We build handling cells for forges and foundries, and need a heavy pneumatic parallel gripper with two jaws to move castings and billets between machine tools.
The grippers we buy today jam with grit, and those with enough force are too tall for our robots.

1. The jaws move in step, 12.5 mm each. A full stroke takes 0.3 s.
2. At 7 bar each finger grips with 5,200 N, measured 32 mm above the finger face. Steel fingers carry one 40 kg workpiece by friction alone.
3. Fingers may be up to 200 mm long and grip from outside or inside at full pressure. Less grip is accepted at that length.
4. Supply: filtered air at 2 to 7 bar from our four-way valve, G1/4 fittings.
5. Size: at most 300 x 145 x 165 mm (the last along the fingers), port plugs included. Mass: at most 14 kg without fingers.
6. Back mounting: four M10 screws on 172 x 104 mm and two 8 mm dowels, 180 mm apart and 28 mm off centre. It must also mount from the finger side with M8 screws on that pattern, or across its width with two M10 screws 172 mm apart.
7. Each finger has two M12 screws 27 mm apart, in 16 H7 counterbores 2 mm deep.
8. Customers add switches: 8 mm inductive ones, 30 mm or longer, adjustable over the whole travel without dismantling, or magnetic T-slot types.
9. Surroundings: chips, scale and coolant oil, 5 to 60 °C. No open path into the jaw guides at any jaw position. Regreasing without dismantling.
10. A later variant must keep some grip when the air fails, without new main parts.
11. Volume 300 a year; works cost at most €1,200.
12. We are a precision machine shop working in small batches. Special tooling for the whole product is limited to €3,000, and one fitter assembles each unit with hand tools.

The designer's answer:

**Five kilonewtons from seven bar**

The grip sets the size. A piston acting directly on each jaw needs 5,200 / 0.7 = 7,430 mm² before losses, a 97 mm bore lying along the travel. With 6 mm walls it is 109 mm high and leaves 56 mm of the 165 for the jaws and their guide. The two pistons would still need a rack and pinion to move in step. I choose one piston square to the jaw travel, with a wedge hooked into both jaws. It multiplies the force and ties the jaws together in a single piece.

The ramp angle trades force for height. At 25° from the piston axis and a friction coefficient of 0.1, each jaw gets (cos 25° − 0.1 sin 25°) / (sin 25° + 0.1 cos 25°) = 1.68 times its half of the pull. At 30° the factor is 1.39, and the same piston gives 5.0 kN before guide losses, which is too little. At 20° the piston stroke grows from 26.8 to 34.3 mm. That length is needed twice, in the cylinder and in the guide, so the unit grows by 15 mm and uses up the whole height limit. I stay at 25°.

With half a 7.2 kN pull, each ramp gives 3.6 x 1.68 = 6.0 kN. I estimate that the guides take about 0.6 kN with the finger loaded 32 mm up, and the seals some more, which leaves 5.2 kN. Closing uses the stem side, so the bore must be 7,200 / 0.7 + 707 for the 30 mm stem, about 11,000 mm².

A round bore of that area is 118.5 mm across. Even in a body 140 mm wide, the most the limit allows beside a 5 mm port plug, it would leave 1.6 mm of wall behind the T-slots for magnetic switches. An oval of 155 x 80 mm has 11,027 mm² and leaves 11.5 mm in a body only 124 wide.

**Frame and cylinder**

Three plates make the frame: a 24 mm cap, a 71 mm body and a 52 mm guide case. All are 7075-T6. Steel would turn about 7 kg of frame into about 20 kg, over the mass limit on its own. A casting or extrusion would save chips, but patterns or dies would take the tooling money, and 300 bodies a year don't repay them. So all three are milled from plate, and the cost aim puts the cylinder straight into the body without a separate barrel. Body and case are hard anodised, since steel slides on them.

Between the bore and the thread of the middle case screw there are 6 mm. Taken alone as a strip 48 mm high, held only at the top, it sees 0.7 x 48² / 2 x 6 / 6² = 134 MPa, against a yield of about 420 MPa for 7075-T6 plate this thick. Fatigue at the sharp corner of the bore's floor is still to be worked out. At the crosswise mounting holes the wall is down to 3.25 mm, but it spans only 10.5 mm there: 0.7 x 10.5² / (2 x 3.25²) = 4 MPa.

An oval lip seal would be a special. A catalogue O-ring, 118 x 4, stretches 2.6 % round the piston and fits. It doesn't guide, so the stem does, in 23 mm of bore, and a 4 mm pin stops the piston turning on the stem. The piston clears the bore by 0.3 mm all round. Nitrile suits the oil and 5 to 60 °C.

Each stroke sweeps 11,027 mm² x 26.8 mm = 0.30 l, or 2.4 l of free air at 7 bar. In 0.3 s that is 8 l/s. The narrowest drilling is 4.2 mm and passes about 14 l/s when choked. The left G1/4 port feeds the stem side and closes the jaws. The right one feeds a relief in the cap and opens them.

**Wedge and jaws**

Wedge and jaws are O1 tool steel, hardened and ground. In a normal grip each hook pulls with 3,600 / 0.513 = 7.0 kN on 13 x 17.2 mm of flat face, 31 MPa.

The bad case is one finger meeting the work first. The whole pull then goes to one ramp and pushes the wedge sideways with 7.2 x 0.864 / (0.513 + 0.086) = 10.4 kN. The stem alone would take this as bending, so two tongues on the wedge run in upright ways in the case. If they took all of it, they would bear 10,400 / (2 x 6 x 16.4) = 53 MPa.

For the jaws I weigh recirculating rails against plain faces. Rails run more easily, but they dislike grit and add bought parts to the cost. Each jaw is therefore a hard-chromed block, 109 x 54 x 46 mm, sliding on the body's top and inside the case. After coating about 0.04 mm of play is left. At 5 °C the aluminium shrinks 0.01 mm more than the steel over 54 mm, so the jaws stay free. The price is that jaws are ground to suit their own case.

Long fingers tilt the jaw against the case's 6 mm roof. For an inside grip at 200 mm I estimate 13 kN there. The roof meets the guide walls in a 4 mm radius, and the jaw's top falls away by 0.03 mm toward both ends, so it doesn't bear on an edge.

**Keeping grit out**

The block is its own shield. The edges of its top stay at least 5.7 mm outside the 71 x 34 mm window at both ends of travel. The tightest places are the drillings that feed the grease grooves in that top, 1.5 mm from the window's sides, and the mouth of the wedge's slot with the jaws open, where 3 mm of land is left, so I fit no wiper or bellows. A purge port can hold clean air inside, and shallow grooves along the jaws carry it past them. M5 ports in the back meet a cross drilling in each jaw when the jaws are open, so grease goes in without dismantling.

**Switches**

Magnets in the piston serve the T-slot switches. For the inductive type, a nut hangs from each jaw into a pocket of the body, which the jaw covers. It carries an M6 screw lying along the travel, whose head passes 1 mm from the switch. A 5 mm key through the flange's end sets it over the full 12.5 mm. A small saddle clamps the switch. It may be tightened to only 0.1 N m on a barrel.

**Assembly and service**

The stem seal goes into the body first, then the wedge from above. Each jaw, with its sensing nut, slides down its hook onto the body. The case comes over them with two pins and six M12 screws. Then the unit is turned over: piston, sealing washer, M12 screw, and the cap with four M10 screws. Target screws, switch holders, finger sleeves and port plugs follow. The fitter needs keys, a socket, a torque wrench and a small hand press for the pins. There are no cables inside.

The cap seal is reached by taking off the cap, and the piston seal by undoing the piston's screw as well. The stem seal needs the target screws, case, jaws and wedge out too; I accept that for a short body.

**Against the brief**

- Travel: met, 12.5 mm a jaw. Stroke time of 0.3 s: to be tested, though the drillings have capacity.
- Grip of 5,200 N: to be tested, since it rests on a friction coefficient of 0.1. If it falls short, the bore must grow.
- 40 kg: to be tested with that grip. At 5,200 N friction carries 2 x 0.1 x 5,200 = 1,040 N against a weight of 392 N.
- 200 mm fingers, outside and inside: to be tested, once the roof's bending and fatigue stress under the 13 kN is calculated.
- Air: G1/4 met; smooth running at 2 bar to be tested.
- Size: met, 270 x 129 x 149.5 mm over plugs and sleeves; the width over the check valves is still to be checked. Mass: about 12 kg by estimate, to be weighed.
- Mounting: all three ways met, with screws on 172 x 104 mm and dowels 180 mm apart, 28 mm off centre, but the side holes cross the M8 holes, so only one of those two can be used at a time.
- Finger pattern: met, two M12 at 27 mm. Sleeves stand 1.5 mm into the 2 mm counterbores.
- Switches: both kinds fit, and the inductive ones adjust over the whole travel; reliable switching is to be tested. The light clamp on inductive barrels is the weak spot, and chips can reach the target's pocket through its tunnel, where only the running clearance under the jaw keeps them from the guides. The holder screws need a locking stripe, and the tunnels and empty switch holes need plugs; neither is in the model yet.
- Shielding: no open path, with at least 1.5 mm of land beside the windows. Whether fine scale and coolant pass the 0.04 mm running clearance is open; if a grit test shows they do, wipers must be added. Temperature: met, with 0.03 mm of jaw play left at 5 °C and more when warm. Regreasing: met, with jaws open.
- Grip without air: to be tested in the later variant. Four spring pockets in the piston and four in the body are there and empty; the springs aren't sized and must be, and they would hold outside grips only, so the buyer must say if that is enough. The wedge doesn't lock itself, so this version drops its grip with the air unless the user fits check valves. A 40 kg casting could then fall on someone. Holding it safely is missed until every gripper comes with a piloted check valve, with a hand vent, on each G1/4 port. The model doesn't have these valves yet. Whether they fit the 145 − 124 = 21 mm that the width limit leaves in front of the ports, what stroke time and money they cost, and how long they hold 40 kg with the air cut at 7 bar, from outside and from inside, must be settled before release.
- Cost: not costed; parts and hours must be priced against the €1,200. The cylinder in the body, plain guides and catalogue O-rings serve it.
- Tooling: no patterns or dies; fixtures not costed, and still to be set against the €3,000. Hand assembly: open until the buyer agrees that the small hand press for the pins counts as a hand tool.

design.py (build123d, millimetres) builds the pieces and their assembly, and ends with product, the parts list, where each made piece names the folder of its shop programs. Part 1 of 2:

FILE: design.py
"""Shielded two-jaw pneumatic parallel gripper: an oval piston drives a wedge hooked into both jaws."""

import math

from build123d import *


# The stack: cap, body, guide case
LENGTH, WIDTH, BASE_L = 270, 124, 200
CAP_H, BODY_H, CASE_H = 24, 71, 52
FLANGE_H = 23
STEP_H = BODY_H - FLANGE_H
SEAM_Z = CAP_H + BODY_H
CORNER_L, CORNER_ANGLE = 14, 30
SIDE_CHAMFER, END_CHAMFER = 8, 4
EDGE = 0.5  # broken edges and lead-ins
RIB_W, GROOVE_W, GROOVE_DEPTH = 26, 6, 12
GROOVE_X = (RIB_W + GROOVE_W) / 2
# In the body each groove goes on into the standard T-slot for cylinder switches.
SWITCH_STEP, SWITCH_FLOOR, SWITCH_NECK, SWITCH_W, SWITCH_H = 5, 10.5, 5.2, 6.5, 4.4
RECESS_W, RECESS_R = 41, 4  # in the cap, where those switches slide in
END_RECESS = 6  # in the cap, for the inductive switches' plugs

# ISO metric and ISO 228 pipe threads: major diameter, pitch, tap drill
THREADS = {"M4": (4, 0.7, 3.3), "M5": (5, 0.8, 4.2), "M6": (6, 1, 5), "M8": (8, 1.25, 6.8), "M10": (10, 1.5, 8.5), "M12": (12, 1.75, 10.2), "G1/4": (13.16, 1.337, 11.8)}
RUN_OUT = 3  # pitches of drilled hole under a blind thread
THREAD_LEAD = 0.3

# Screws, pins and mounting holes
SCREW_Y = 52
CASE_SCREW_X, CASE_SCREW_HOLE = 110, 13
CASE_SCREW_L, CASE_THREAD = 55, 27
SEAT_W, SEAT_DEPTH = 21, 18
CAP_SCREW_X, NOTCH_W, NOTCH_DEPTH = 47, 20, 10.5
CAP_SCREW_L, CAP_THREAD = 30, 20
M10_HOLE = 10.5
MOUNT_X, MOUNT_BORE = 86, 15  # M8 socket screws from the jaw face, or M10 from the cap face
MOUNT_SEAT, MOUNT_THREAD = 15, 20
SIDE_Z, SIDE_BORE = 41.5, 18  # M10 socket screws from either side
SIDE_DEPTH = 22
CASE_PIN_D, CAP_PIN_D, PIN_L, PIN_IN = 8, 6, 20, 11
PIN_HOLE_DEPTH, PIN_SLIP, PIN_PRESS, PIN_M6 = 12, 0.03, 0.02, 0.01
PIN_POSITION = 0.03  # the zone for each pin hole's axis, so that both pins of a pair go in
CASE_PINS = [(-100, 36), (100, 36)]
CAP_PINS = [(-90, 28), (90, 28)]
DOWEL_D = 8  # H7, for the adapter plate
DOWELS = [(x, -y) for x, y in CAP_PINS]
CASE_SCREWS = [(x, y) for y in (-SCREW_Y, SCREW_Y) for x in (-CASE_SCREW_X, 0, CASE_SCREW_X)]
CAP_SCREWS = [(x, y) for y in (-SCREW_Y, SCREW_Y) for x in (-CAP_SCREW_X, CAP_SCREW_X)]
MOUNTS = [(x, y) for y in (-SCREW_Y, SCREW_Y) for x in (-MOUNT_X, MOUNT_X)]

# Stroke
JAW_STROKE, RAMP = 12.5, 25  # each jaw's travel, and the ramps' angle from the piston's axis
SIN, COS, TAN = (f(math.radians(RAMP)) for f in (math.sin, math.cos, math.tan))
PISTON_STROKE = round(JAW_STROKE / TAN, 1)

# Cylinder
BORE_L, BORE_W, BORE_DEPTH = 155, 80, 48  # 110 cm2
SEAL_LEAD, SEAL_LEAD_ANGLE = 0.8, 30  # where a seal passes an edge
SEAL_LEAD_L = SEAL_LEAD / math.tan(math.radians(SEAL_LEAD_ANGLE))
STEM_D, STEM_PLAY = 30, 0.05
STEM_RING_ID, STEM_CORD, STEM_GLAND, STEM_GLAND_W, STEM_SEAL_Z = 29.5, 3, 2.55, 4, 53
# Stem and key pin hold the piston within 0.2 of the bore's middle, so only its O-ring touches the wall.
PISTON_H, PISTON_GAP, PISTON_CHAMFER = 20, 0.3, 2
PISTON_RING_ID, PISTON_CORD, PISTON_GLAND, PISTON_GLAND_W = 118, 4, 3.35, 5
HUB_D, HUB_H = 44, BORE_DEPTH - PISTON_STROKE  # the hub is the stop when open
PILOT_PLAY, PILOT_DEPTH, HEAD_BORE, HEAD_DEPTH = 0.02, 4, 30, 6
PILOT_D = STEM_D - STEM_PLAY + PILOT_PLAY
PISTON_SCREW_L, PISTON_SCREW_HOLE, STEM_THREAD = 30, 12.5, 21
WASHER_ID, WASHER_OD, WASHER_H, WASHER_WEB, WASHER_LIP = 12.7, 18, 1.5, 14.61, 0.22  # bonded seal M12
KEY_PIN_D, KEY_PIN_L, KEY_PIN_IN, KEY_PIN_X, KEY_PRESS, KEY_DEPTH = 4, 10, 6, 10.5, 0.01, 6.5
KEY_HOLE = KEY_PIN_D + PIN_SLIP
MAGNET_D, MAGNET_H, MAGNET_HOLE, MAGNET_Y = 10, 10, 10.1, 30  # neodymium, all the same way up: about 7 mT in the T-slots
MAGNETS = [(x, y) for y in (-MAGNET_Y, MAGNET_Y) for x in (-GROOVE_X, GROOVE_X)]
SPRING_D, SPRING_X, SPRING_Y, SPRING_IN_BODY, SPRING_IN_PISTON = 20, 45, 22, 16, 13  # pockets for the spring option, left empty
SPRINGS = [(x, y) for y in (-SPRING_Y, SPRING_Y) for x in (-SPRING_X, SPRING_X)]
RELIEF_RIM, RELIEF_DEPTH = 5, 5  # the piston stops on the rim when closed
CAP_RING_ID, CAP_CORD, CAP_GLAND, CAP_GLAND_W, CAP_SEAL_OUT, CAP_SEAL_R = 140, 2.5, 1.9, 3.2, 3.4, 10
PISTON_Z = CAP_H + PISTON_STROKE

# Air: the left port closes, the right port opens
PORT_X, PORT_Z, PORT_THREAD, PORT_DEPTH = 63, 21.5, 12, 18  # G1/4, ISO 228
PLUG_D, PLUG_H, PLUG_SLOT_W, PLUG_SLOT_DEPTH, PLUG_EDGE = 17, 5, 1.6, 1.5, 0.8
PLUG_L, PLUG_HOLLOW = 8, 8
CROSS_Z, CROSS_THREAD, CROSS_SCREW_L = 45, 10, 8
PURGE_Z, PURGE_THREAD, PURGE_SCREW_L = 13, 7, 5
SET_SCREW_SUNK = 0.5  # they are sealed in with thread locker
AIR_D, CROSS_D, AIR_Y = 5, 4.2, 47
CLOSE_WAY, OPEN_WAY, PURGE_WAY = (-PORT_X, -AIR_Y), (66, -37), (-PORT_X, AIR_Y)
CROSS_DEPTH, PURGE_DEPTH = 35, 38
CHANNEL_W = 6  # from the open way to the relief
RING_ID, RING_CORD, RING_SEAT_D, RING_SEAT_DEPTH = 7, 2, 11, 1.5
MANIFOLD_THREAD, MANIFOLD_SCREW_L = 8, 6

# Jaws and their guide
ROOF = 6
GUIDE_L, GUIDE_W, GUIDE_R, GUIDE_H = 256, 54, 8.5, CASE_H - ROOF
ROOF_R, WAY_ROOF_R = 4, 1  # every grip tilts the jaws against the roof, so it meets the walls of guide and ways in a radius
GUIDE_PLAY = 0.08  # the jaws are ground to suit their case, and run with half of it after anodising and plating
JAW_W, JAW_H = GUIDE_W - GUIDE_PLAY, GUIDE_H - GUIDE_PLAY
PAD_X, PAD_L, PAD_W, PAD_R, PAD_PROUD = 73.5, 45, 32, 3, 1
PAD_H = CASE_H + PAD_PROUD
WINDOW_X, WINDOW_L, WINDOW_W, WINDOW_R = PAD_X - JAW_STROKE / 2, 71, 34, 4
BOW_R = 25  # the inner ends of pads and windows
FINGER_PITCH, SLEEVE_SEAT, SLEEVE_BORE, SLEEVE_PROUD = 27, 16, 13, 1.5  # the sleeves slip into H7 seats in jaw and finger, which traps them
SLEEVE_IN, SLEEVE_PLAY, SLEEVE_EDGE, FINGER_THREAD = 6.5, 0.02, 0.3, 26
SLEEVE_D = SLEEVE_SEAT - SLEEVE_PLAY
FINGER_HOLES = [(-FINGER_PITCH / 2, 0), (FINGER_PITCH / 2, 0)]
JAW_NOSE, JAW_TAIL, NOSE_TRIM = 62.5, 49.5, 3  # from the pad's centre
JAW_EDGE, JAW_ROUND, TAIL_R = 1, 2, 5  # the edges that lead as it slides are rounded or eased
JAW_BEVEL = ROOF_R + 0.2  # the top's long edges clear the roof's radius
CROWN, CROWN_L = 0.03, 20  # the top falls away toward nose and tail, so that a tilted jaw bears on a length and not on an edge
CHIN, CHIN_ANGLE = 0.8, 20  # the lead-in where the ramp meets the underside
VENT_W, VENT_DEPTH = 5, 1.5  # these grooves join the rooms before and behind both jaws, for breathing and purge air

# Grease: with the jaws open, a port in the back meets each jaw's cross drilling. This feeds closed grooves in its top and underside, and the hook.
GREASE_X, GREASE_Y, GREASE_Z, GREASE_MAIN, GREASE_FEED = -30, 20, 36, 4, 3  # from the pad's centre
GREASE_W, GREASE_DEPTH, GREASE_NOSE, GREASE_TAIL = 2, 1, -54, 42
GREASE_FEEDS = [(GREASE_X, -GREASE_Y), (GREASE_X, GREASE_Y)]
GREASE_PORTS = [(end * (PAD_X + GREASE_X), GREASE_Z) for end in (-1, 1)]
CASE_PORTS = {-1: [(-PORT_X, PURGE_Z)], 1: [(-PORT_X, PURGE_Z), *GREASE_PORTS]}  # M5, in the front and the back

# Wedge hooks and their T-slots, square to the ramp
LIP, HOOK, HOOK_PLAY, CORE_GAP = 7, 8, 0.03, 0.5
SLOT_W, SLOT_R, SLOT_NECK, MOUTH = 33.5, 0.5, 19, 0.8  # the hooks' edges clear the slot's radii, and the neck their unground roots
MOUTH_R = SLOT_R + 0.1  # the chamfers at its mouths follow those radii
WEDGE_W, WEDGE_H, WEDGE_NECK, WEDGE_GAP, ROOT_R, HOOK_LEAD = 32, 18, 16, 0.6, 0.5, 0.6
HOOK_IN, HOOK_OUT = LIP + HOOK_PLAY, LIP + HOOK - HOOK_PLAY
WEDGE_Z = SEAM_Z + GUIDE_H - WEDGE_GAP - WEDGE_H
STEM_L = WEDGE_Z - (CAP_H + BORE_DEPTH - PILOT_DEPTH)
# Two tongues of the wedge run in upright ways in the case. They share the side force with the stem when one finger meets the work first.
WAY_W, WAY_L, WAY_R = 18, 79, 6.5
TONGUE_W, TONGUE_L, TONGUE_LEAD = WAY_W - GUIDE_PLAY, WAY_L - 2 * WAY_R, 0.8

# Sensing: each holder is a saddle that presses an M8 or 8 mm inductive switch, 30 long or more, into the body; empty, it lies flat in its seat.
HOLDER_W, HOLDER_OUT, HOLDER_R = 28, 8, 4
HOLDER_IN, HOLDER_H, HOLDER_PLAY, HOLDER_SEAT_H, HOLDER_SEAT_R = 3, 41, 0.2, 47, 5.5
HOLDER_T, HOLDER_X = HOLDER_IN + HOLDER_OUT, BASE_L / 2 - HOLDER_IN
SENSOR_X, SENSOR_D, SENSOR_HOLE, SADDLE_W, NIP = 100.5, 8, 8.2, 10, 0.4
CRADLE = HOLDER_X - (SENSOR_X - SENSOR_HOLE / 2)  # the sensor hole runs on through the seat's floor
SADDLE_DEPTH = SENSOR_D - CRADLE - NIP
SOCKET_D, SOCKET_H = 11, 20  # room for the M8 cable socket of a plug-in switch
SOCKET_DEPTH = SENSOR_X + SOCKET_D / 2 - HOLDER_X
HOLDER_SCREW_Y, HOLDER_SCREW_Z, HOLDER_SCREW_L, M4_HOLE, HOLDER_THREAD = 9, 30, 12, 4.5, 8
HOLDER_BORE, HOLDER_BORE_DEPTH = 7.5, 4.5
HOLDER_Z = EDGE + HOLDER_H / 2
# The switch sees the head of a target screw, which runs in a tunnel under the guide. A key through the flange's end sets it, with the switch in place.
KEY_NOTCH_W = 16
KEY_NOTCH_DEPTH, TUNNEL_D, TUNNEL_Z = 4, 11, 62.5
TARGET_L, TARGET_HEAD_D, TARGET_HEAD_H = 25, 10, 6
SENSOR_GAP, SENSOR_EYE = 1, 7  # the barrel's rim stops on a step round the eye, this far under the head
SENSOR_STOP = TUNNEL_Z - TARGET_HEAD_D / 2 - SENSOR_GAP
# The sensing nut carries that screw. It hangs from the jaw into a pocket of the body, which the jaw covers over its whole stroke.
POCKET_X, POCKET_L, POCKET_W, POCKET_R, POCKET_DEPTH = 74.5, 41, 14, 5.5, 16  # it clears the screw's tip even with the head run up to the nut
NUT_X, NUT_L, NUT_W, NUT_H, NUT_R, NUT_FOOT, NUT_POST = 8.5, 22, 12, 23.5, 4, 4, 9  # from the pad's centre
NUT_SEAT, NUT_SEAT_R, NUT_PLAY, NUT_SCREW_X, NUT_THREAD = 9, 3.5, 0.1, -5, 10
NUT_DROP = BODY_H + NUT_SEAT - TUNNEL_Z

DOWN = (Align.CENTER, Align.CENTER, Align.MAX)
UP = (Align.CENTER, Align.CENTER, Align.MIN)


def above(z, points):
    """Places on a face that looks up."""
    return Locations(*[(x, y, z) for x, y in points])


def below(z, points):
    """Places on a face that looks down."""
    return Locations(*[Location((x, y, z), (180, 0, 0)) for x, y in points])


def beside(side, points):
    """Places (x, z) on the front (-1) or the back (1)."""
    return Locations(*[Location((x, side * WIDTH / 2, z), (-90 * side, 0, 0)) for x, z in points])


def hole(d, depth, lead=EDGE):
    """A hole with its lead-in, at the current places."""
    Cylinder(d / 2, depth, align=DOWN, mode=Mode.SUBTRACT)
    if lead:
        Cone(d / 2, d / 2 + lead, lead, align=DOWN, mode=Mode.SUBTRACT)


def drill_depth(thread, depth):
    return depth + math.ceil(RUN_OUT * THREADS[thread][1])


def tapped(thread, depth):
    """A tapped hole, with its tap drill running on."""
    major, _, core = THREADS[thread]
    hole(major, depth, THREAD_LEAD)
    hole(core, drill_depth(thread, depth), 0)


def plan_corners():
    """The outline that the flange and the case share."""
    x, y, cut = LENGTH / 2, WIDTH / 2, CORNER_L * math.tan(math.radians(CORNER_ANGLE))
    half = [(x - CORNER_L, -y), (x, cut - y), (x, y - cut), (x - CORNER_L, y)]
    return half + [(-u, -v) for u, v in half]


def two_radii(length, width, left, right):
    """A rectangle with one corner radius at its -x end and another at its +x end."""
    with BuildSketch() as shape:
        with BuildLine():
            x, y = length / 2, width / 2
            Line((left - x, -y), (x - right, -y))
            Line((left - x, y), (x - right, y))
            for end, r in ((-1, left), (1, right)):
                for side in (-1, 1):
                    RadiusArc((end * (x - r), side * y), (end * x, side * (y - r)), end * side * r)
                if r < y:
                    Line((end * x, r - y), (end * x, y - r))
        make_face()
    return shape.sketch


def bowed_corners(length, width, radius):
    """Corners (x, y, radius) of a rounded rectangle whose -x end is a bow."""
    x, y = length / 2, width / 2
    turn = math.asin((y - radius) / (BOW_R - radius))
    shoulder = BOW_R - x - (BOW_R - radius) * math.cos(turn) - radius * math.tan(math.pi / 4 - turn / 2)
    return [(shoulder, -y, radius), (x, -y, radius), (x, y, radius), (shoulder, y, radius), (BOW_R - x - BOW_R / math.cos(turn), 0, BOW_R)]


def bowed(length, width, radius):
    with BuildSketch() as shape:
        with Locations((BOW_R - length / 2, 0)):
            Circle(BOW_R)
            Rectangle(length, width, align=(Align.MIN, Align.CENTER))
        Rectangle(2 * length, width, mode=Mode.INTERSECT)
        with Locations((length / 2, 0)):
            Rectangle(length, 2 * width, align=(Align.MIN, Align.CENTER), mode=Mode.SUBTRACT)
        fillet(shape.vertices().filter_by(lambda corner: abs(corner.Y) > radius), radius)
    return shape.sketch


def cap_seal_outline(grow=0.0):
    """The cap seal follows the bore, and squares off at one end to take in the open way."""
    out = CAP_SEAL_OUT + grow
    return two_radii(BORE_L + 2 * out, BORE_W + 2 * out, BORE_W / 2 + out, CAP_SEAL_R + grow)


def rib_grooves():
    with BuildSketch() as grooves:
        with GridLocations(2 * GROOVE_X, WIDTH, 2, 2):
            SlotOverall(2 * GROOVE_DEPTH, GROOVE_W, rotation=90)
            RegularPolygon(GROOVE_W / 2 + EDGE, 4)
    return grooves.sketch


def switch_slots():
    with BuildSketch() as slots:
        with GridLocations(2 * GROOVE_X, WIDTH, 2, 2):
            Rectangle(GROOVE_W, 2 * SWITCH_STEP)
            Rectangle(SWITCH_NECK, 2 * SWITCH_FLOOR)
            RegularPolygon(GROOVE_W / 2 + EDGE, 4)
        with GridLocations(2 * GROOVE_X, WIDTH - 2 * SWITCH_FLOOR + SWITCH_H, 2, 2):
            Rectangle(SWITCH_W, SWITCH_H)
    return slots.sketch


def channel(length, width, corner, roof):
    """A hollow of the case, open below and rounded where its walls meet the roof."""
    with BuildPart() as hollow:
        with BuildSketch():
            RectangleRounded(length, width, corner)
        extrude(amount=GUIDE_H)
        fillet(hollow.edges().group_by(Axis.Z)[-1], roof)
    return hollow.part


def ramp_plane(x, z):
    """Square to the slope: its x runs across the jaw, its y into the jaw, its z down the ramp."""
    return Plane(origin=(x, 0, z), x_dir=(0, 1, 0), z_dir=(SIN, 0, -COS))


def jaw_ramp_x(depth, z):
    """Where a face lies in the jaw, at height z, that is depth further out than its ramp."""
    return depth / COS + (JAW_H - z) * TAN - JAW_NOSE


def wedge_ramp_x(depth, z):
    """The same face, from the wedge's origin."""
    return PAD_X + jaw_ramp_x(depth, WEDGE_Z - SEAM_Z + z)


def hook_face(depth, ease):
    """A hook's face from bottom to top, with a lead-in at each end; ease is 1 on its inner face and -1 on its outer."""
    upright, slanted = (HOOK_LEAD, HOOK_LEAD / TAN), (HOOK_LEAD, HOOK_LEAD / (1 - TAN))
    (foot, low), (tip, high) = (slanted, upright)[::ease]
    return [(wedge_ramp_x(depth, 0) + ease * foot, 0), (wedge_ramp_x(depth, low), low),
            (wedge_ramp_x(depth, WEDGE_H - high), WEDGE_H - high), (wedge_ramp_x(depth, WEDGE_H) + ease * tip, WEDGE_H)]


def make_cap():
    with BuildPart() as cap:
        with BuildSketch():
            Rectangle(BASE_L, WIDTH)
            with GridLocations(0, WIDTH, 1, 2):
                RectangleRounded(RECESS_W, 2 * GROOVE_DEPTH, RECESS_R, mode=Mode.SUBTRACT)
            with GridLocations(BASE_L, 0, 2, 1):
                RectangleRounded(2 * END_RECESS, HOLDER_W, RECESS_R, mode=Mode.SUBTRACT)
        extrude(amount=CAP_H)
        chamfer(cap.edges().group_by(Axis.Z)[0] + cap.edges().group_by(Axis.Z)[-1], EDGE)
        # notches for the screw heads
        with BuildSketch():
            with GridLocations(2 * CAP_SCREW_X, WIDTH, 2, 2):
                SlotCenterToCenter(WIDTH - 2 * SCREW_Y, NOTCH_W, rotation=90)
        extrude(amount=NOTCH_DEPTH, mode=Mode.SUBTRACT)
        # air relief under the piston, and its channel
        with BuildSketch(Plane.XY.offset(CAP_H)):
            SlotOverall(BORE_L - 2 * RELIEF_RIM, BORE_W - 2 * RELIEF_RIM)
            with Locations((OPEN_WAY[0], OPEN_WAY[1] / 2)):
                SlotCenterToCenter(-OPEN_WAY[1], CHANNEL_W, rotation=90)
        extrude(amount=-RELIEF_DEPTH, mode=Mode.SUBTRACT)
        # seal groove
        outer, inner = cap_seal_outline(CAP_GLAND_W / 2), cap_seal_outline(-CAP_GLAND_W / 2)
        with BuildSketch(Plane.XY.offset(CAP_H)):
            add(outer)
            add(inner, mode=Mode.SUBTRACT)
        extrude(amount=-CAP_GLAND, mode=Mode.SUBTRACT)
        with above(CAP_H, CAP_SCREWS + MOUNTS):
            hole(M10_HOLE, CAP_H, 0)
        with above(CAP_H, CAP_PINS):
            hole(CAP_PIN_D - PIN_PRESS, PIN_HOLE_DEPTH)
        with above(CAP_H, [CLOSE_WAY, PURGE_WAY]):
            hole(RING_SEAT_D, RING_SEAT_DEPTH, 0)
        # manifold ports
        with below(0, [CLOSE_WAY, OPEN_WAY, PURGE_WAY]):
            hole(RING_SEAT_D, RING_SEAT_DEPTH, 0)
            hole(THREADS["M6"][0], RING_SEAT_DEPTH + MANIFOLD_THREAD, 0)
            hole(AIR_D, CAP_H, 0)
        with below(0, DOWELS):
            hole(DOWEL_D, PIN_HOLE_DEPTH)
        with below(0, MOUNTS):
            hole(M10_HOLE, CAP_H)
    return cap.part


def make_body():
    slots = switch_slots()
    with BuildPart() as body:
        Box(BASE_L, WIDTH, STEP_H, align=UP)
        with BuildSketch(Plane.XY.offset(STEP_H)):
            Polygon(*plan_corners(), align=None)
        extrude(amount=FLANGE_H)
        chamfer(body.edges().group_by(Axis.Z)[0] + body.edges().group_by(Axis.Z)[-1], EDGE)
        extrude(slots, amount=BODY_H, mode=Mode.SUBTRACT)
        # cylinder bore, stem guide and its seal groove
        with BuildSketch():
            SlotOverall(BORE_L, BORE_W)
        extrude(amount=BORE_DEPTH, mode=Mode.SUBTRACT)
        cap_face = body.faces().sort_by(Axis.Z)[0]
        chamfer(cap_face.inner_wires()[0].edges(), SEAL_LEAD, SEAL_LEAD_L, reference=cap_face)
        with above(BODY_H, [(0, 0)]):
            hole(STEM_D, BODY_H - BORE_DEPTH)
        with Locations((0, 0, STEM_SEAL_Z)):
            Cylinder(STEM_D / 2 + STEM_GLAND, STEM_GLAND_W, mode=Mode.SUBTRACT)
        with below(BORE_DEPTH, SPRINGS):
            hole(SPRING_D, SPRING_IN_BODY, 0)
        # pockets for the sensing nuts, and holes for the switches
        with BuildSketch(Plane.XY.offset(BODY_H)):
            with GridLocations(2 * POCKET_X, 0, 2, 1):
                RectangleRounded(POCKET_L, POCKET_W, POCKET_R)
        extrude(amount=-POCKET_DEPTH, mode=Mode.SUBTRACT)
        with below(0, [(-SENSOR_X, 0), (SENSOR_X, 0)]):
            hole(SOCKET_D, SOCKET_H, 0)
            hole(SENSOR_HOLE, SENSOR_STOP, 0)
            hole(SENSOR_EYE, TUNNEL_Z, 0)
        # at each end: the holder's seat, and the key notch with the target's tunnel behind it
        for end in (-1, 1):
            seat = Plane(origin=(end * HOLDER_X, 0, 0), x_dir=(0, end, 0), z_dir=(end, 0, 0))
            with BuildSketch(seat):
                RectangleRounded(HOLDER_W + HOLDER_PLAY, 2 * HOLDER_SEAT_H, HOLDER_SEAT_R)
            extrude(amount=HOLDER_IN, mode=Mode.SUBTRACT)
            with Locations(seat), Locations((-HOLDER_SCREW_Y, HOLDER_SCREW_Z), (HOLDER_SCREW_Y, HOLDER_SCREW_Z)):
                tapped("M4", HOLDER_THREAD)
            notch = seat.offset(LENGTH / 2 - KEY_NOTCH_DEPTH - HOLDER_X)
            with BuildSketch(notch):
                with Locations((0, BODY_H)):
                    SlotCenterToCenter(2 * (BODY_H - TUNNEL_Z), KEY_NOTCH_W, rotation=90)
            extrude(amount=KEY_NOTCH_DEPTH, mode=Mode.SUBTRACT)
            with Locations(notch), Locations((0, TUNNEL_Z)):
                hole(TUNNEL_D, LENGTH / 2 - KEY_NOTCH_DEPTH - POCKET_X - POCKET_L / 2 + POCKET_R)
        # fastening of case and cap
        with above(BODY_H, CASE_SCREWS):
            tapped("M12", CASE_THREAD)
        with above(BODY_H, CASE_PINS):
            hole(CASE_PIN_D + PIN_SLIP, PIN_HOLE_DEPTH)
        with below(0, CAP_SCREWS):
            tapped("M10", CAP_THREAD)
        with below(0, CAP_PINS):
            hole(CAP_PIN_D + PIN_SLIP, PIN_HOLE_DEPTH)
        # mounting from the cap face, the jaw face or a side
        with below(0, MOUNTS):
            tapped("M10", MOUNT_THREAD)
            hole(THREADS["M10"][2], BODY_H, 0)
        with above(BODY_H, MOUNTS):
            hole(MOUNT_BORE, MOUNT_SEAT, 0)
        for side in (-1, 1):
            with beside(side, [(-MOUNT_X, SIDE_Z), (MOUNT_X, SIDE_Z)]):
                hole(SIDE_BORE, SIDE_DEPTH)
                hole(M10_HOLE, WIDTH / 2, 0)
        # ports
        with beside(-1, [(-PORT_X, PORT_Z), (PORT_X, PORT_Z)]):
            hole(THREADS["G1/4"][0], PORT_THREAD, THREAD_LEAD)
            hole(THREADS["G1/4"][2], PORT_DEPTH, 0)
        with beside(-1, [(-PORT_X, CROSS_Z)]):
            tapped("M8", CROSS_THREAD)
            hole(CROSS_D, CROSS_DEPTH, 0)
        # air ways
        with beside(-1, [(OPEN_WAY[0], PORT_Z)]):
            hole(CROSS_D, WIDTH / 2 + OPEN_WAY[1], 0)
        with below(0, [CLOSE_WAY]):
            hole(AIR_D, CROSS_Z, 0)
        with below(0, [OPEN_WAY]):
            hole(AIR_D, PORT_Z + AIR_D, 0)
        with below(0, [PURGE_WAY]):
            hole(AIR_D, BODY_H, 0)
    return body.part


def make_guide_case():
    grooves, window = rib_grooves(), bowed(WINDOW_L, WINDOW_W, WINDOW_R)
    guide, ways = channel(GUIDE_L, GUIDE_W, GUIDE_R, ROOF_R), channel(WAY_W, WAY_L, WAY_R, WAY_ROOF_R)
    with BuildPart() as case:
        Box(LENGTH, WIDTH, CASE_H, align=UP)
        top = case.faces().sort_by(Axis.Z)[-1]
        chamfer(top.edges().filter_by(Axis.X), SIDE_CHAMFER)
        with BuildSketch(Plane.XZ):
            with Locations((-LENGTH / 2, CASE_H), (LENGTH / 2, CASE_H)):
                RegularPolygon(END_CHAMFER, 4)
        extrude(amount=WIDTH, both=True, mode=Mode.SUBTRACT)
        with BuildSketch():
            Polygon(*plan_corners(), align=None)
        extrude(amount=CASE_H, mode=Mode.INTERSECT)
        # jaw guide, and the ways for the wedge's tongues
        add(guide, mode=Mode.SUBTRACT)
        add(ways, mode=Mode.SUBTRACT)
        chamfer(case.edges().group_by(Axis.Z)[0], EDGE)
        extrude(grooves, amount=CASE_H, mode=Mode.SUBTRACT)
        # windows
        with BuildSketch():
            with PolarLocations(WINDOW_X, 2):
                add(window)
        extrude(amount=CASE_H, mode=Mode.SUBTRACT)
        # screw seats, open to the sides
        with BuildSketch(Plane.XY.offset(CASE_H)):
            with GridLocations(CASE_SCREW_X, WIDTH, 3, 2):
                SlotCenterToCenter(WIDTH - 2 * SCREW_Y, SEAT_W, rotation=90)
            with GridLocations(0, WIDTH, 1, 2):
                Rectangle(2 * GROOVE_X, 2 * GROOVE_DEPTH)
        extrude(amount=-SEAT_DEPTH, mode=Mode.SUBTRACT)
        with below(0, CASE_SCREWS):
            hole(CASE_SCREW_HOLE, CASE_H, 0)
        with below(0, MOUNTS):
            hole(MOUNT_BORE, CASE_H, 0)
        with below(0, CASE_PINS):
            hole(CASE_PIN_D - PIN_PRESS, PIN_HOLE_DEPTH)
        # purge and grease ports
        for side, ports in CASE_PORTS.items():
            with beside(side, ports):
                hole(THREADS["M5"][0], PURGE_THREAD, 2 * THREAD_LEAD)
                hole(CROSS_D, PURGE_DEPTH, 0)
        with below(0, [PURGE_WAY]):
            hole(RING_SEAT_D, RING_SEAT_DEPTH, 0)
            hole(AIR_D, PURGE_Z + AIR_D, 0)
    return case.part


def make_piston():
    with BuildPart() as piston:
        with BuildSketch():
            SlotOverall(BORE_L - 2 * PISTON_GAP, BORE_W - 2 * PISTON_GAP)
        extrude(amount=PISTON_H)
        chamfer(piston.edges().group_by(Axis.Z)[-1], PISTON_CHAMFER)
        chamfer(piston.edges().group_by(Axis.Z)[0], EDGE)
        Cylinder(HUB_D / 2, HUB_H, align=UP)
        with BuildSketch(Plane.XY.offset(PISTON_H / 2)):
            SlotOverall(BORE_L, BORE_W)
            SlotOverall(BORE_L - 2 * PISTON_GLAND, BORE_W - 2 * PISTON_GLAND, mode=Mode.SUBTRACT)
        extrude(amount=PISTON_GLAND_W / 2, both=True, mode=Mode.SUBTRACT)
        with above(HUB_H, [(0, 0)]):
            hole(PILOT_D, PILOT_DEPTH)
            hole(PISTON_SCREW_HOLE, HUB_H, 0)
        with above(HUB_H - PILOT_DEPTH, [(KEY_PIN_X, 0)]):
            hole(KEY_PIN_D - KEY_PRESS, KEY_DEPTH, THREAD_LEAD)
        with below(0, [(0, 0)]):
            hole(HEAD_BORE, HEAD_DEPTH)
        with above(PISTON_H, MAGNETS):
            hole(MAGNET_HOLE, MAGNET_H, THREAD_LEAD)
        with above(PISTON_H, SPRINGS):
            hole(SPRING_D, SPRING_IN_PISTON, 0)
    return piston.part


def make_wedge():
    ramp = ramp_plane(PAD_X - JAW_NOSE, SEAM_Z + JAW_H - WEDGE_Z)
    with BuildPart() as wedge:
        with BuildSketch(Plane.XZ):
            Polygon((0, 0), *hook_face(HOOK_OUT, -1), (0, WEDGE_H), align=None)
        extrude(amount=WEDGE_W / 2, both=True)
        # a groove each side leaves a T-shaped hook
        with BuildSketch(ramp):
            with Locations((-WEDGE_W / 2, -CORE_GAP), (WEDGE_W / 2, -CORE_GAP)):
                RectangleRounded(WEDGE_W - WEDGE_NECK, CORE_GAP + HOOK_IN, ROOT_R, align=(Align.CENTER, Align.MIN))
        extrude(amount=JAW_H, both=True, mode=Mode.SUBTRACT)
        # lead-ins of the hook's inner faces
        for side in (-1, 1):
            with BuildSketch(Plane.XZ.offset(side * (WEDGE_NECK / 2 + ROOT_R))):
                Polygon((wedge_ramp_x(LIP / 2, 0), 0), *hook_face(HOOK_IN, 1), (wedge_ramp_x(LIP / 2, WEDGE_H), WEDGE_H), align=None)
            extrude(amount=side * WEDGE_W, mode=Mode.SUBTRACT)
        mirror(about=Plane.YZ)
        # tongues
        with BuildSketch(Plane.XZ) as tongue:
            Rectangle(TONGUE_W, WEDGE_H, align=(Align.CENTER, Align.MIN))
            chamfer(tongue.vertices(), TONGUE_LEAD)
        extrude(amount=TONGUE_L / 2, both=True)
        fillet(wedge.edges().filter_by(lambda edge: math.isclose(abs(edge.center().Y), WEDGE_W / 2) and abs(edge.center().X) < WAY_W / 2 and 0 < round(edge.center().Z, 1) < WEDGE_H), ROOT_R)
        Cylinder((STEM_D - STEM_PLAY) / 2, STEM_L, align=DOWN)
        stem_edges = wedge.edges(Select.LAST).filter_by(GeomType.CIRCLE).sort_by(Axis.Z)
        fillet(stem_edges[-1], ROOT_R)
        stem_end = wedge.faces().sort_by(Axis.Z)[0]
        chamfer(stem_end.edges(), SEAL_LEAD, SEAL_LEAD_L, reference=stem_end)
        with below(-STEM_L, [(0, 0)]):
            tapped("M12", STEM_THREAD)
        with below(-STEM_L, [(KEY_PIN_X, 0)]):
            hole(KEY_HOLE, KEY_DEPTH, THREAD_LEAD)
    return wedge.part


def make_jaw():
    pad, nose = bowed(PAD_L, PAD_W, PAD_R), NOSE_TRIM - JAW_NOSE
    with BuildPart() as jaw:
        # sliding block
        with BuildSketch(Plane.XZ) as side:
            chin = jaw_ramp_x(0, CHIN)
            top = [(JAW_TAIL, JAW_H - CROWN), (JAW_TAIL - CROWN_L, JAW_H), (nose + CROWN_L, JAW_H), (nose, JAW_H - CROWN)]
            Polygon((chin, CHIN), (chin + CHIN / math.tan(math.radians(CHIN_ANGLE)), 0), (JAW_TAIL, 0), *top, (nose, JAW_H - NOSE_TRIM / TAN), align=None)
            fillet([*side.vertices().group_by(Axis.X)[-1], side.vertices().group_by(Axis.X)[0].sort_by(Axis.Y)[-1]], JAW_ROUND)
        extrude(amount=JAW_W, both=True)
        with BuildSketch(Plane.YZ) as section:
            Rectangle(JAW_W, JAW_H, align=(Align.CENTER, Align.MIN))
            chamfer(section.vertices().group_by(Axis.Y)[0], JAW_EDGE)
            chamfer(section.vertices().group_by(Axis.Y)[-1], JAW_BEVEL)
        extrude(amount=JAW_NOSE, both=True, mode=Mode.INTERSECT)
        with BuildSketch():
            with Locations((JAW_TAIL, 0)):
                RectangleRounded(GUIDE_L / 2, JAW_W, TAIL_R, align=(Align.MAX, Align.CENTER))
        extrude(amount=JAW_H, mode=Mode.INTERSECT)
        with Locations((0, -JAW_W / 2, PURGE_Z), (0, JAW_W / 2, PURGE_Z)):
            Box(2 * JAW_NOSE, 2 * VENT_DEPTH, VENT_W, mode=Mode.SUBTRACT)
        # finger pad
        with BuildSketch(Plane.XY.offset(JAW_H)):
            add(pad)
        extrude(amount=PAD_H - JAW_H)
        with above(PAD_H, FINGER_HOLES):
            hole(SLEEVE_SEAT, SLEEVE_IN, SLEEVE_EDGE)
            tapped("M12", FINGER_THREAD)
        # sloping T-slot for the wedge, chamfered at both mouths
        for face, inside in ((0, MOUTH), (JAW_H, JAW_H - MOUTH)):
            for z, grow in ((face, 2 * MOUTH), (inside, 0)):
                with BuildSketch(Plane.XY.offset(z)):
                    with Locations((jaw_ramp_x(LIP + HOOK / 2, inside), 0)):
                        RectangleRounded(HOOK / COS + grow, SLOT_W + grow, MOUTH_R + grow / 2)
            loft(mode=Mode.SUBTRACT)
        with BuildSketch(ramp_plane(-JAW_NOSE, JAW_H)):
            Rectangle(SLOT_NECK, 2 * LIP)
            with Locations((0, LIP + HOOK / 2)):
                RectangleRounded(SLOT_W, HOOK, SLOT_R)
        extrude(amount=2 * JAW_H, both=True, mode=Mode.SUBTRACT)
        # grease grooves along the top and the underside, and across under the tail
        for z, start in ((0, GREASE_X), (JAW_H - GREASE_DEPTH, GREASE_NOSE)):
            with BuildSketch(Plane.XY.offset(z)):
                with Locations(*[((start + GREASE_TAIL) / 2, y) for _, y in GREASE_FEEDS]):
                    SlotCenterToCenter(GREASE_TAIL - start, GREASE_W)
                if z == 0:
                    with Locations((GREASE_TAIL, 0)):
                        Rectangle(GREASE_W, 2 * GREASE_Y)
            extrude(amount=GREASE_DEPTH, mode=Mode.SUBTRACT)
        # grease drillings: across, to those grooves, and to the T-slot's floor behind the hook
        with Locations((GREASE_X, 0, GREASE_Z)):
            Cylinder(GREASE_MAIN / 2, JAW_W, rotation=(90, 0, 0), mode=Mode.SUBTRACT)
        with above(JAW_H, GREASE_FEEDS):
            hole(GREASE_FEED, JAW_H, 0)
        with Locations(Plane(origin=(GREASE_X, 0, GREASE_Z), z_dir=(COS, 0, SIN))):
            hole(GREASE_FEED, LIP + HOOK, 0)
        # seat for the sensing nut
        with BuildSketch():
            with Locations((NUT_X, 0)):
                RectangleRounded(NUT_L + NUT_PLAY, NUT_W + NUT_PLAY, NUT_SEAT_R)
        extrude(amount=NUT_SEAT, mode=Mode.SUBTRACT)
        chamfer(jaw.edges(Select.LAST).filter_by_position(Axis.Z, -EDGE, EDGE), EDGE)
        with below(NUT_SEAT, [(NUT_X + NUT_SCREW_X, 0)]):
            tapped("M4", NUT_THREAD)
    return jaw.part


def make_locating_sleeve():
    with BuildPart() as sleeve:
        with BuildSketch():
            Circle(SLEEVE_D / 2)
            Circle(SLEEVE_BORE / 2, mode=Mode.SUBTRACT)
        extrude(amount=SLEEVE_IN + SLEEVE_PROUD)
        chamfer(sleeve.edges().filter_by(GeomType.CIRCLE), SLEEVE_EDGE)
    return sleeve.part


def make_sensor_holder():
    with BuildPart() as holder:
        with BuildSketch():
            Rectangle(HOLDER_T, HOLDER_W, align=(Align.MIN, Align.CENTER))
            SlotOverall(2 * SADDLE_DEPTH, SADDLE_W, mode=Mode.SUBTRACT)
        extrude(amount=HOLDER_H / 2, both=True)
        fillet(holder.edges().filter_by(Axis.Z).group_by(Axis.X)[-1], HOLDER_R)
        # room for a cable socket
        with BuildSketch(Plane.YZ):
            with Locations((0, -HOLDER_Z)):
                SlotCenterToCenter(2 * SOCKET_H, SOCKET_D, rotation=90)
        extrude(amount=SOCKET_DEPTH, mode=Mode.SUBTRACT)
        with Locations(Plane.YZ.offset(HOLDER_T)), Locations(*[(y, HOLDER_SCREW_Z - HOLDER_Z) for y in (-HOLDER_SCREW_Y, HOLDER_SCREW_Y)]):
            hole(HOLDER_BORE, HOLDER_BORE_DEPTH, 0)
            hole(M4_HOLE, HOLDER_T, 0)
    return holder.part


def make_sensing_nut():
    with BuildPart() as nut:
        with BuildSketch():
            RectangleRounded(NUT_L, NUT_W, NUT_R)
        extrude(amount=-NUT_H)
        # the step leaves a foot for its screw, and a post for the target
        with Locations((NUT_L / 2 - NUT_POST, 0, -NUT_FOOT)):
            Box(NUT_L, NUT_W, NUT_H, align=(Align.MAX, Align.CENTER, Align.MAX), mode=Mode.SUBTRACT)
        with above(0, [(NUT_SCREW_X, 0)]):
            hole(M4_HOLE, NUT_FOOT, 0)
        with Locations(Plane.YZ.offset(NUT_L / 2)), Locations((0, -NUT_DROP)):
            hole(THREADS["M6"][0], NUT_POST, EDGE)
    return nut.part


# Bought parts


def socket_screw(d, length, head_d, key):
    """ISO 4762."""
    with BuildPart() as screw:
        Cylinder(head_d / 2, d, align=UP)
        chamfer(screw.edges().group_by(Axis.Z)[-1], d / 12)
        Cylinder(d / 2, length, align=DOWN)
        chamfer(screw.edges().group_by(Axis.Z)[0], min(d / 10, 0.6))
        with BuildSketch(Plane.XY.offset(d)):
            RegularPolygon(key / 2, 6, major_radius=False)
        extrude(amount=-0.55 * d, mode=Mode.SUBTRACT)
    return screw.part


def set_screw(d, length, key):
    """ISO 4026."""
    with BuildPart() as screw:
        Cylinder(d / 2, length, align=DOWN)
        chamfer(screw.edges().group_by(Axis.Z)[0], 0.6)
        with BuildSketch():
            RegularPolygon(key / 2, 6, major_radius=False)
        extrude(amount=-0.39 * d, mode=Mode.SUBTRACT)
    return screw.part


def dowel(d, length):
    """ISO 8734, m6."""
    with BuildPart() as pin:
        Cylinder((d + PIN_M6) / 2, length, align=UP)
        chamfer(pin.edges().filter_by(GeomType.CIRCLE), d / 12)
    return pin.part


def o_ring(bore, cord):
    # drawn round, though it lies squeezed in its groove
    with BuildPart() as ring:
        Torus((bore + cord) / 2, cord / 2)
    return ring.part


def laid_ring(outline, cord):
    """An O-ring along a groove that isn't round."""
    # its cord is drawn round, though it lies squeezed
    path = outline.wire()
    with BuildPart() as ring:
        with BuildSketch(Plane(origin=path @ 0, z_dir=path % 0)):
            Circle(cord / 2)
        sweep(path=path)
    return ring.part


def make_case_screw():
    return socket_screw(12, CASE_SCREW_L, 18, 10)


def make_cap_screw():
    return socket_screw(10, CAP_SCREW_L, 16, 8)


def make_target_screw():
    return socket_screw(6, TARGET_L, TARGET_HEAD_D, 5)


def make_holder_screw():
    return socket_screw(4, HOLDER_SCREW_L, 7, 3)


def make_nut_screw():
    return make_holder_screw()


def make_body_set_screw():
    return set_screw(8, CROSS_SCREW_L, 4)


def make_case_set_screw():
    return set_screw(5, PURGE_SCREW_L, 2.5)


def make_cap_set_screw():
    return set_screw(6, MANIFOLD_SCREW_L, 3)


def make_case_pin():
    return dowel(CASE_PIN_D, PIN_L)


def make_cap_pin():
    return dowel(CAP_PIN_D, PIN_L)


def make_piston_pin():
    return dowel(KEY_PIN_D, KEY_PIN_L)


def make_stem_seal():
    return o_ring(STEM_RING_ID, STEM_CORD)


def make_air_way_seal():
    return o_ring(RING_ID, RING_CORD)


def make_piston_screw():
    """ISO 4017 M12."""
    with BuildPart() as screw:
        with BuildSketch():
            RegularPolygon(9, 6, major_radius=False)
        extrude(amount=7.5)  # without the chamfers on its corners
        Cylinder(6, PISTON_SCREW_L, align=DOWN)
        chamfer(screw.edges().group_by(Axis.Z)[0], 0.6)
    return screw.part


def make_sealing_washer():
    with BuildPart() as ring:
        with BuildSketch():
            Circle(WASHER_OD / 2)
            Circle(WASHER_WEB / 2, mode=Mode.SUBTRACT)
        extrude(amount=WASHER_H)
    return ring.part


def make_sealing_washer_lip():
    # drawn free, though head and piston press it flat
    inner, outer, middle = WASHER_ID / 2, WASHER_WEB / 2, WASHER_H / 2
    width, crest = outer - inner, middle + WASHER_LIP
    half = [(inner, 0.2 * WASHER_H), (inner + width / 4, crest), (inner + width / 2, crest), (outer, middle)]
    with BuildPart() as lip:
        with BuildSketch(Plane.XZ):
            Polygon(*[(r, middle - z) for r, z in half], *[(r, middle + z) for r, z in half[::-1]], align=None)
        revolve(axis=Axis.Z)
    return lip.part


def make_piston_seal():
    inset = 2 * PISTON_GLAND - PISTON_CORD
    with BuildSketch() as line:
        SlotOverall(BORE_L - inset, BORE_W - inset)
    return laid_ring(line.sketch, PISTON_CORD)


def make_cap_seal():
    return laid_ring(cap_seal_outline(), CAP_CORD)


def make_magnet():
    with BuildPart() as magnet:
        Cylinder(MAGNET_D / 2, MAGNET_H, align=UP)
        chamfer(magnet.edges().filter_by(GeomType.CIRCLE), 0.2)
    return magnet.part


def make_port_plug():
    with BuildPart() as plug:
        Cylinder(PLUG_D / 2, PLUG_H, align=UP)
        fillet(plug.edges().group_by(Axis.Z)[-1], PLUG_EDGE)
        Cylinder(THREADS["G1/4"][0] / 2, PLUG_L, align=DOWN)
        chamfer(plug.edges().group_by(Axis.Z)[0], PLUG_EDGE)
        with below(-PLUG_L, [(0, 0)]):
            hole(PLUG_HOLLOW, PLUG_L, 0)
        with Locations((0, 0, PLUG_H)):
            Box(PLUG_D, PLUG_SLOT_W, PLUG_SLOT_DEPTH, align=DOWN, mode=Mode.SUBTRACT)
    return plug.part

if __name__ == "__main__":
    jaw, sleeve, holder, nut = make_jaw(), make_locating_sleeve(), make_sensor_holder(), make_sensing_nut()
    case_screw, cap_screw, target_screw, holder_screw = make_case_screw(), make_cap_screw(), make_target_screw(), make_holder_screw()
    case_pin, cap_pin, magnet, plug = make_case_pin(), make_cap_pin(), make_magnet(), make_port_plug()
    nut_screw, way_seal, purge_screw, manifold_screw = make_nut_screw(), make_air_way_seal(), make_case_set_screw(), make_cap_set_screw()
    ends = [Rotation(0, 0, 180), Rotation(0, 0, 0)]  # jaw A on the left, jaw B on the right
    flip, sunk = (180, 0, 0), WIDTH / 2 - SET_SCREW_SUNK
    washer_z = PISTON_Z + HEAD_DEPTH - WASHER_H
    ring_off = RING_SEAT_DEPTH / 2
    targets = [SENSOR_X - TARGET_HEAD_H / 2 + out for out in (0, JAW_STROKE)]  # the left one is set for open jaws, the right one for closed

    assembly = Compound(children=[
        Location((0, 0, CAP_H)) * make_body(),  # Body-1
        Location((0, 0, SEAM_Z)) * make_guide_case(),  # Guide case-1
        Location((0, 0, 0)) * make_cap(),  # Cap-1
        Location((0, 0, PISTON_Z)) * make_piston(),  # Piston-1
        Location((0, 0, WEDGE_Z)) * make_wedge(),  # Wedge-1
        *[end * Location((PAD_X, 0, SEAM_Z)) * jaw for end in ends],  # Jaw
        *[end * Location((PAD_X + x, y, SEAM_Z + PAD_H - SLEEVE_IN)) * sleeve for end in ends for x, y in FINGER_HOLES],  # Locating sleeve
        *[end * Location((PAD_X + NUT_X, 0, SEAM_Z + NUT_SEAT)) * nut for end in ends],  # Sensing nut
        *[end * Location((PAD_X + NUT_X + NUT_SCREW_X, 0, SEAM_Z + NUT_SEAT - NUT_FOOT), flip) * nut_screw for end in ends],  # Nut screw
        *[end * Location((x, 0, CAP_H + TUNNEL_Z), (0, 90, 0)) * target_screw for end, x in zip(ends, targets)],  # Target screw
        *[end * Location((HOLDER_X, 0, CAP_H + HOLDER_Z)) * holder for end in ends],  # Sensor holder
        *[end * Location((HOLDER_X + HOLDER_T - HOLDER_BORE_DEPTH, y, CAP_H + HOLDER_SCREW_Z), (0, 90, 0)) * holder_screw for end in ends for y in (-HOLDER_SCREW_Y, HOLDER_SCREW_Y)],  # Holder screw
        *[Location((x, y, SEAM_Z + CASE_H - SEAT_DEPTH)) * case_screw for x, y in CASE_SCREWS],  # Case screw
        *[Location((x, y, NOTCH_DEPTH), flip) * cap_screw for x, y in CAP_SCREWS],  # Cap screw
        *[Location((x, y, SEAM_Z + PIN_IN), flip) * case_pin for x, y in CASE_PINS],  # Case pin
        *[Location((x, y, CAP_H - PIN_IN)) * cap_pin for x, y in CAP_PINS],  # Cap pin
        Location((KEY_PIN_X, 0, WEDGE_Z - STEM_L - KEY_PIN_IN)) * make_piston_pin(),  # Piston pin-1
        Location((0, 0, washer_z), flip) * make_piston_screw(),  # Piston screw-1
        Location((0, 0, washer_z)) * make_sealing_washer(),  # Sealing washer-1
        Location((0, 0, washer_z)) * make_sealing_washer_lip(),  # Sealing washer lip-1
        *[Location((x, y, PISTON_Z + PISTON_H - MAGNET_H)) * magnet for x, y in MAGNETS],  # Magnet
        Location((0, 0, PISTON_Z + PISTON_H / 2)) * make_piston_seal(),  # Piston seal-1
        Location((0, 0, CAP_H + STEM_SEAL_Z)) * make_stem_seal(),  # Stem seal-1
        Location((0, 0, CAP_H - CAP_GLAND / 2)) * make_cap_seal(),  # Cap seal-1
        *[Location((x, y, CAP_H - ring_off)) * way_seal for x, y in (CLOSE_WAY, PURGE_WAY)],  # Air way seal
        Location((*PURGE_WAY, SEAM_Z + ring_off)) * way_seal,  # Air way seal-3
        Location((-PORT_X, -sunk, CAP_H + CROSS_Z), (90, 0, 0)) * make_body_set_screw(),  # Body set screw-1
        *[Location((x, side * sunk, SEAM_Z + z), (-90 * side, 0, 0)) * purge_screw for side, ports in CASE_PORTS.items() for x, z in ports],  # Case set screw
        *[Location((x, y, RING_SEAT_DEPTH + SET_SCREW_SUNK), flip) * manifold_screw for x, y in (CLOSE_WAY, OPEN_WAY, PURGE_WAY)],  # Cap set screw
        *[Location((x, -WIDTH / 2, CAP_H + PORT_Z), (90, 0, turn)) * plug for x, turn in ((-PORT_X, 100), (PORT_X, -45))],  # Port plug
    ])

    def copies(name, *numbers):
        return [f"{name}-{n}" for n in numbers]

    def pin(d, length, grams):
        return {"bought": f"hardened dowel pin {d} m6 x {length}, steel, ISO 8734", "material": "hardened steel, 60 HRC", "finish": "ground steel", "grams": grams}

    def pin_holes(points, z):
        return [{"at": [x, y, z], "size": "H7", "position": PIN_POSITION} for x, y in points]

    def put(names, way, travel):
        return {"put": names, "from": way, "travel": travel}

    TOP, BOTTOM, LEFT, RIGHT, AHEAD, BEHIND = [0, 0, 1], [0, 0, -1], [-1, 0, 0], [1, 0, 0], [0, -1, 0], [0, 1, 0]
    HARD_COAT = "#93856d anodised aluminium"
    BLACK = "#16161c anodised aluminium"
    WASHER = "bonded seal M12, 12.7 x 18 x 1.5, nitrile, 400 bar"
    hook_z = WEDGE_Z + WEDGE_H / 2
    hook_x = wedge_ramp_x(LIP + HOOK / 2, WEDGE_H / 2)
    BAR, GRIP, GRIP_Z = 7, 5200, 32  # highest pressure, and newtons on each finger, so far above the pad, after friction
    THRUST = round(BAR / 10 * (math.pi * BORE_W**2 / 4 + BORE_W * (BORE_L - BORE_W)), -2)
    PULL = round(THRUST - BAR / 10 * math.pi * STEM_D**2 / 4, -2)

    product = {
        "name": "Shielded two-jaw pneumatic parallel gripper",
        "yearly": 300,
        "pieces": {
            "Body": {"folder": "body", "material": "aluminium 7075-T6", "finish": HARD_COAT},
            "Guide case": {"folder": "guide_case", "material": "aluminium 7075-T6", "finish": HARD_COAT},
            "Cap": {"folder": "cap", "material": "aluminium 7075-T6", "finish": BLACK},
            "Piston": {"folder": "piston", "material": "aluminium 7075-T6", "finish": "anodised aluminium"},
            "Wedge": {"folder": "wedge", "material": "tool steel O1", "finish": "ground steel"},
            "Jaw": {"folder": "jaw", "material": "tool steel O1", "finish": "#98949a hard chrome"},
            "Locating sleeve": {"folder": "locating_sleeve", "material": "bearing steel 100Cr6", "finish": "ground steel"},
            "Sensor holder": {"folder": "sensor_holder", "material": "aluminium 7075-T6", "finish": BLACK},
            "Sensing nut": {"folder": "sensing_nut", "material": "steel C45", "finish": "blackened steel"},
            "Case screw": {"bought": f"ISO4762 M12x{CASE_SCREW_L}", "finish": "blackened steel"},
            "Cap screw": {"bought": f"ISO4762 M10x{CAP_SCREW_L}", "finish": "blackened steel"},
            "Target screw": {"bought": f"socket cap screw M6 x {TARGET_L}, ISO 4762, with a polyamide locking stripe along its thread, DIN 267-28", "material": "steel 12.9", "finish": "blackened steel", "grams": 8.6,
                             "threads": [{"male": True, "d": THREADS["M6"][0], "pitch": THREADS["M6"][1], "from": [0, 0, 0], "to": [0, 0, -TARGET_L]}]},
            "Nut screw": {"bought": f"ISO4762 M4x{HOLDER_SCREW_L}", "finish": "blackened steel"},
            "Holder screw": {"bought": f"ISO4762 M4x{HOLDER_SCREW_L}", "finish": "blackened steel"},
            "Piston screw": {"bought": f"ISO4017 M12x{PISTON_SCREW_L}"},
            "Body set screw": {"bought": f"ISO4026 M8x{CROSS_SCREW_L}", "finish": "stainless steel"},
            "Case set screw": {"bought": f"ISO4026 M5x{PURGE_SCREW_L}", "finish": "stainless steel"},
            "Cap set screw": {"bought": f"ISO4026 M6x{MANIFOLD_SCREW_L}", "finish": "stainless steel"},
            "Case pin": pin(CASE_PIN_D, PIN_L, 7.9),
            "Cap pin": pin(CAP_PIN_D, PIN_L, 4.4),
            "Piston pin": pin(KEY_PIN_D, KEY_PIN_L, 1),
            "Sealing washer": {"bought": WASHER, "material": "zinc steel", "finish": "zinc steel", "grams": 1},
            "Sealing washer lip": {"bought": WASHER, "material": "rubber NBR", "finish": "black rubber", "grams": 0.1},
            "Magnet": {"bought": f"MAGNET {MAGNET_D}x{MAGNET_H}"},
            "Piston seal": {"bought": f"O-ring {PISTON_RING_ID} x {PISTON_CORD}, NBR 70", "material": "rubber NBR", "finish": "black rubber", "grams": 6},
            "Cap seal": {"bought": f"O-ring {CAP_RING_ID} x {CAP_CORD}, NBR 70", "material": "rubber NBR", "finish": "black rubber", "grams": 2.8},
            "Stem seal": {"bought": f"ORING {STEM_RING_ID}x{STEM_CORD}", "material": "rubber NBR"},
            "Air way seal": {"bought": f"ORING {RING_ID}x{RING_CORD}", "material": "rubber NBR"},
            "Port plug": {"bought": "threaded protection plug G1/4, slotted, polyethylene", "material": "HDPE", "finish": "#e2232e plastic", "grams": 1.6,
                          "threads": [{"male": True, "d": THREADS["G1/4"][0], "pitch": THREADS["G1/4"][1], "from": [0, 0, 0], "to": [0, 0, -PLUG_L]}]},
        },
        "bodies": {
            "frame": ["Body-1", "Guide case-1", "Cap-1"],
            "piston": ["Piston-1", "Wedge-1", "Piston pin-1", "Piston screw-1", "Sealing washer-1", "Sealing washer lip-1", "Piston seal-1", *copies("Magnet", 1, 2, 3, 4)],
            "jaw A": ["Jaw-1", "Sensing nut-1", "Nut screw-1", "Target screw-1", *copies("Locating sleeve", 1, 2)],
            "jaw B": ["Jaw-2", "Sensing nut-2", "Nut screw-2", "Target screw-2", *copies("Locating sleeve", 3, 4)],
        },
        "joins": [
            *[[name, "Guide case-1", "press"] for name in copies("Case pin", 1, 2)],
            *[[name, "Cap-1", "press"] for name in copies("Cap pin", 1, 2)],
            ["Piston pin-1", "Piston-1", "press"],
            *[[name, "Piston-1", "glue"] for name in copies("Magnet", 1, 2, 3, 4)],
            *[[name, "Jaw-1", "rests"] for name in copies("Locating sleeve", 1, 2)],
            *[[name, "Jaw-2", "rests"] for name in copies("Locating sleeve", 3, 4)],
        ],
        "joints": [
            {"name": "piston", "type": "slide", "on": "frame", "moves": "piston", "at": [0, 0, CAP_H + STEM_SEAL_Z], "axis": TOP, "range": [-PISTON_STROKE, 0]},
            {"name": "jaw A", "type": "slide", "on": "frame", "moves": "jaw A", "at": [-PAD_X, 0, SEAM_Z + JAW_H / 2], "axis": LEFT, "range": [-JAW_STROKE, 0]},
            {"name": "jaw B", "type": "slide", "on": "frame", "moves": "jaw B", "at": [PAD_X, 0, SEAM_Z + JAW_H / 2], "axis": RIGHT, "range": [-JAW_STROKE, 0]},
        ],
        "stops": [{"joint": "piston", "at": 0, "between": ["Piston-1", "Body-1"]}, {"joint": "piston", "at": -PISTON_STROKE, "between": ["Piston-1", "Cap-1"]}],
        "loops": [{"type": "slot", "between": [name, "piston"], "at": [end * hook_x, 0, hook_z], "axis": BEHIND, "along": [end * SIN, 0, -COS]} for name, end in (("jaw A", -1), ("jaw B", 1))],
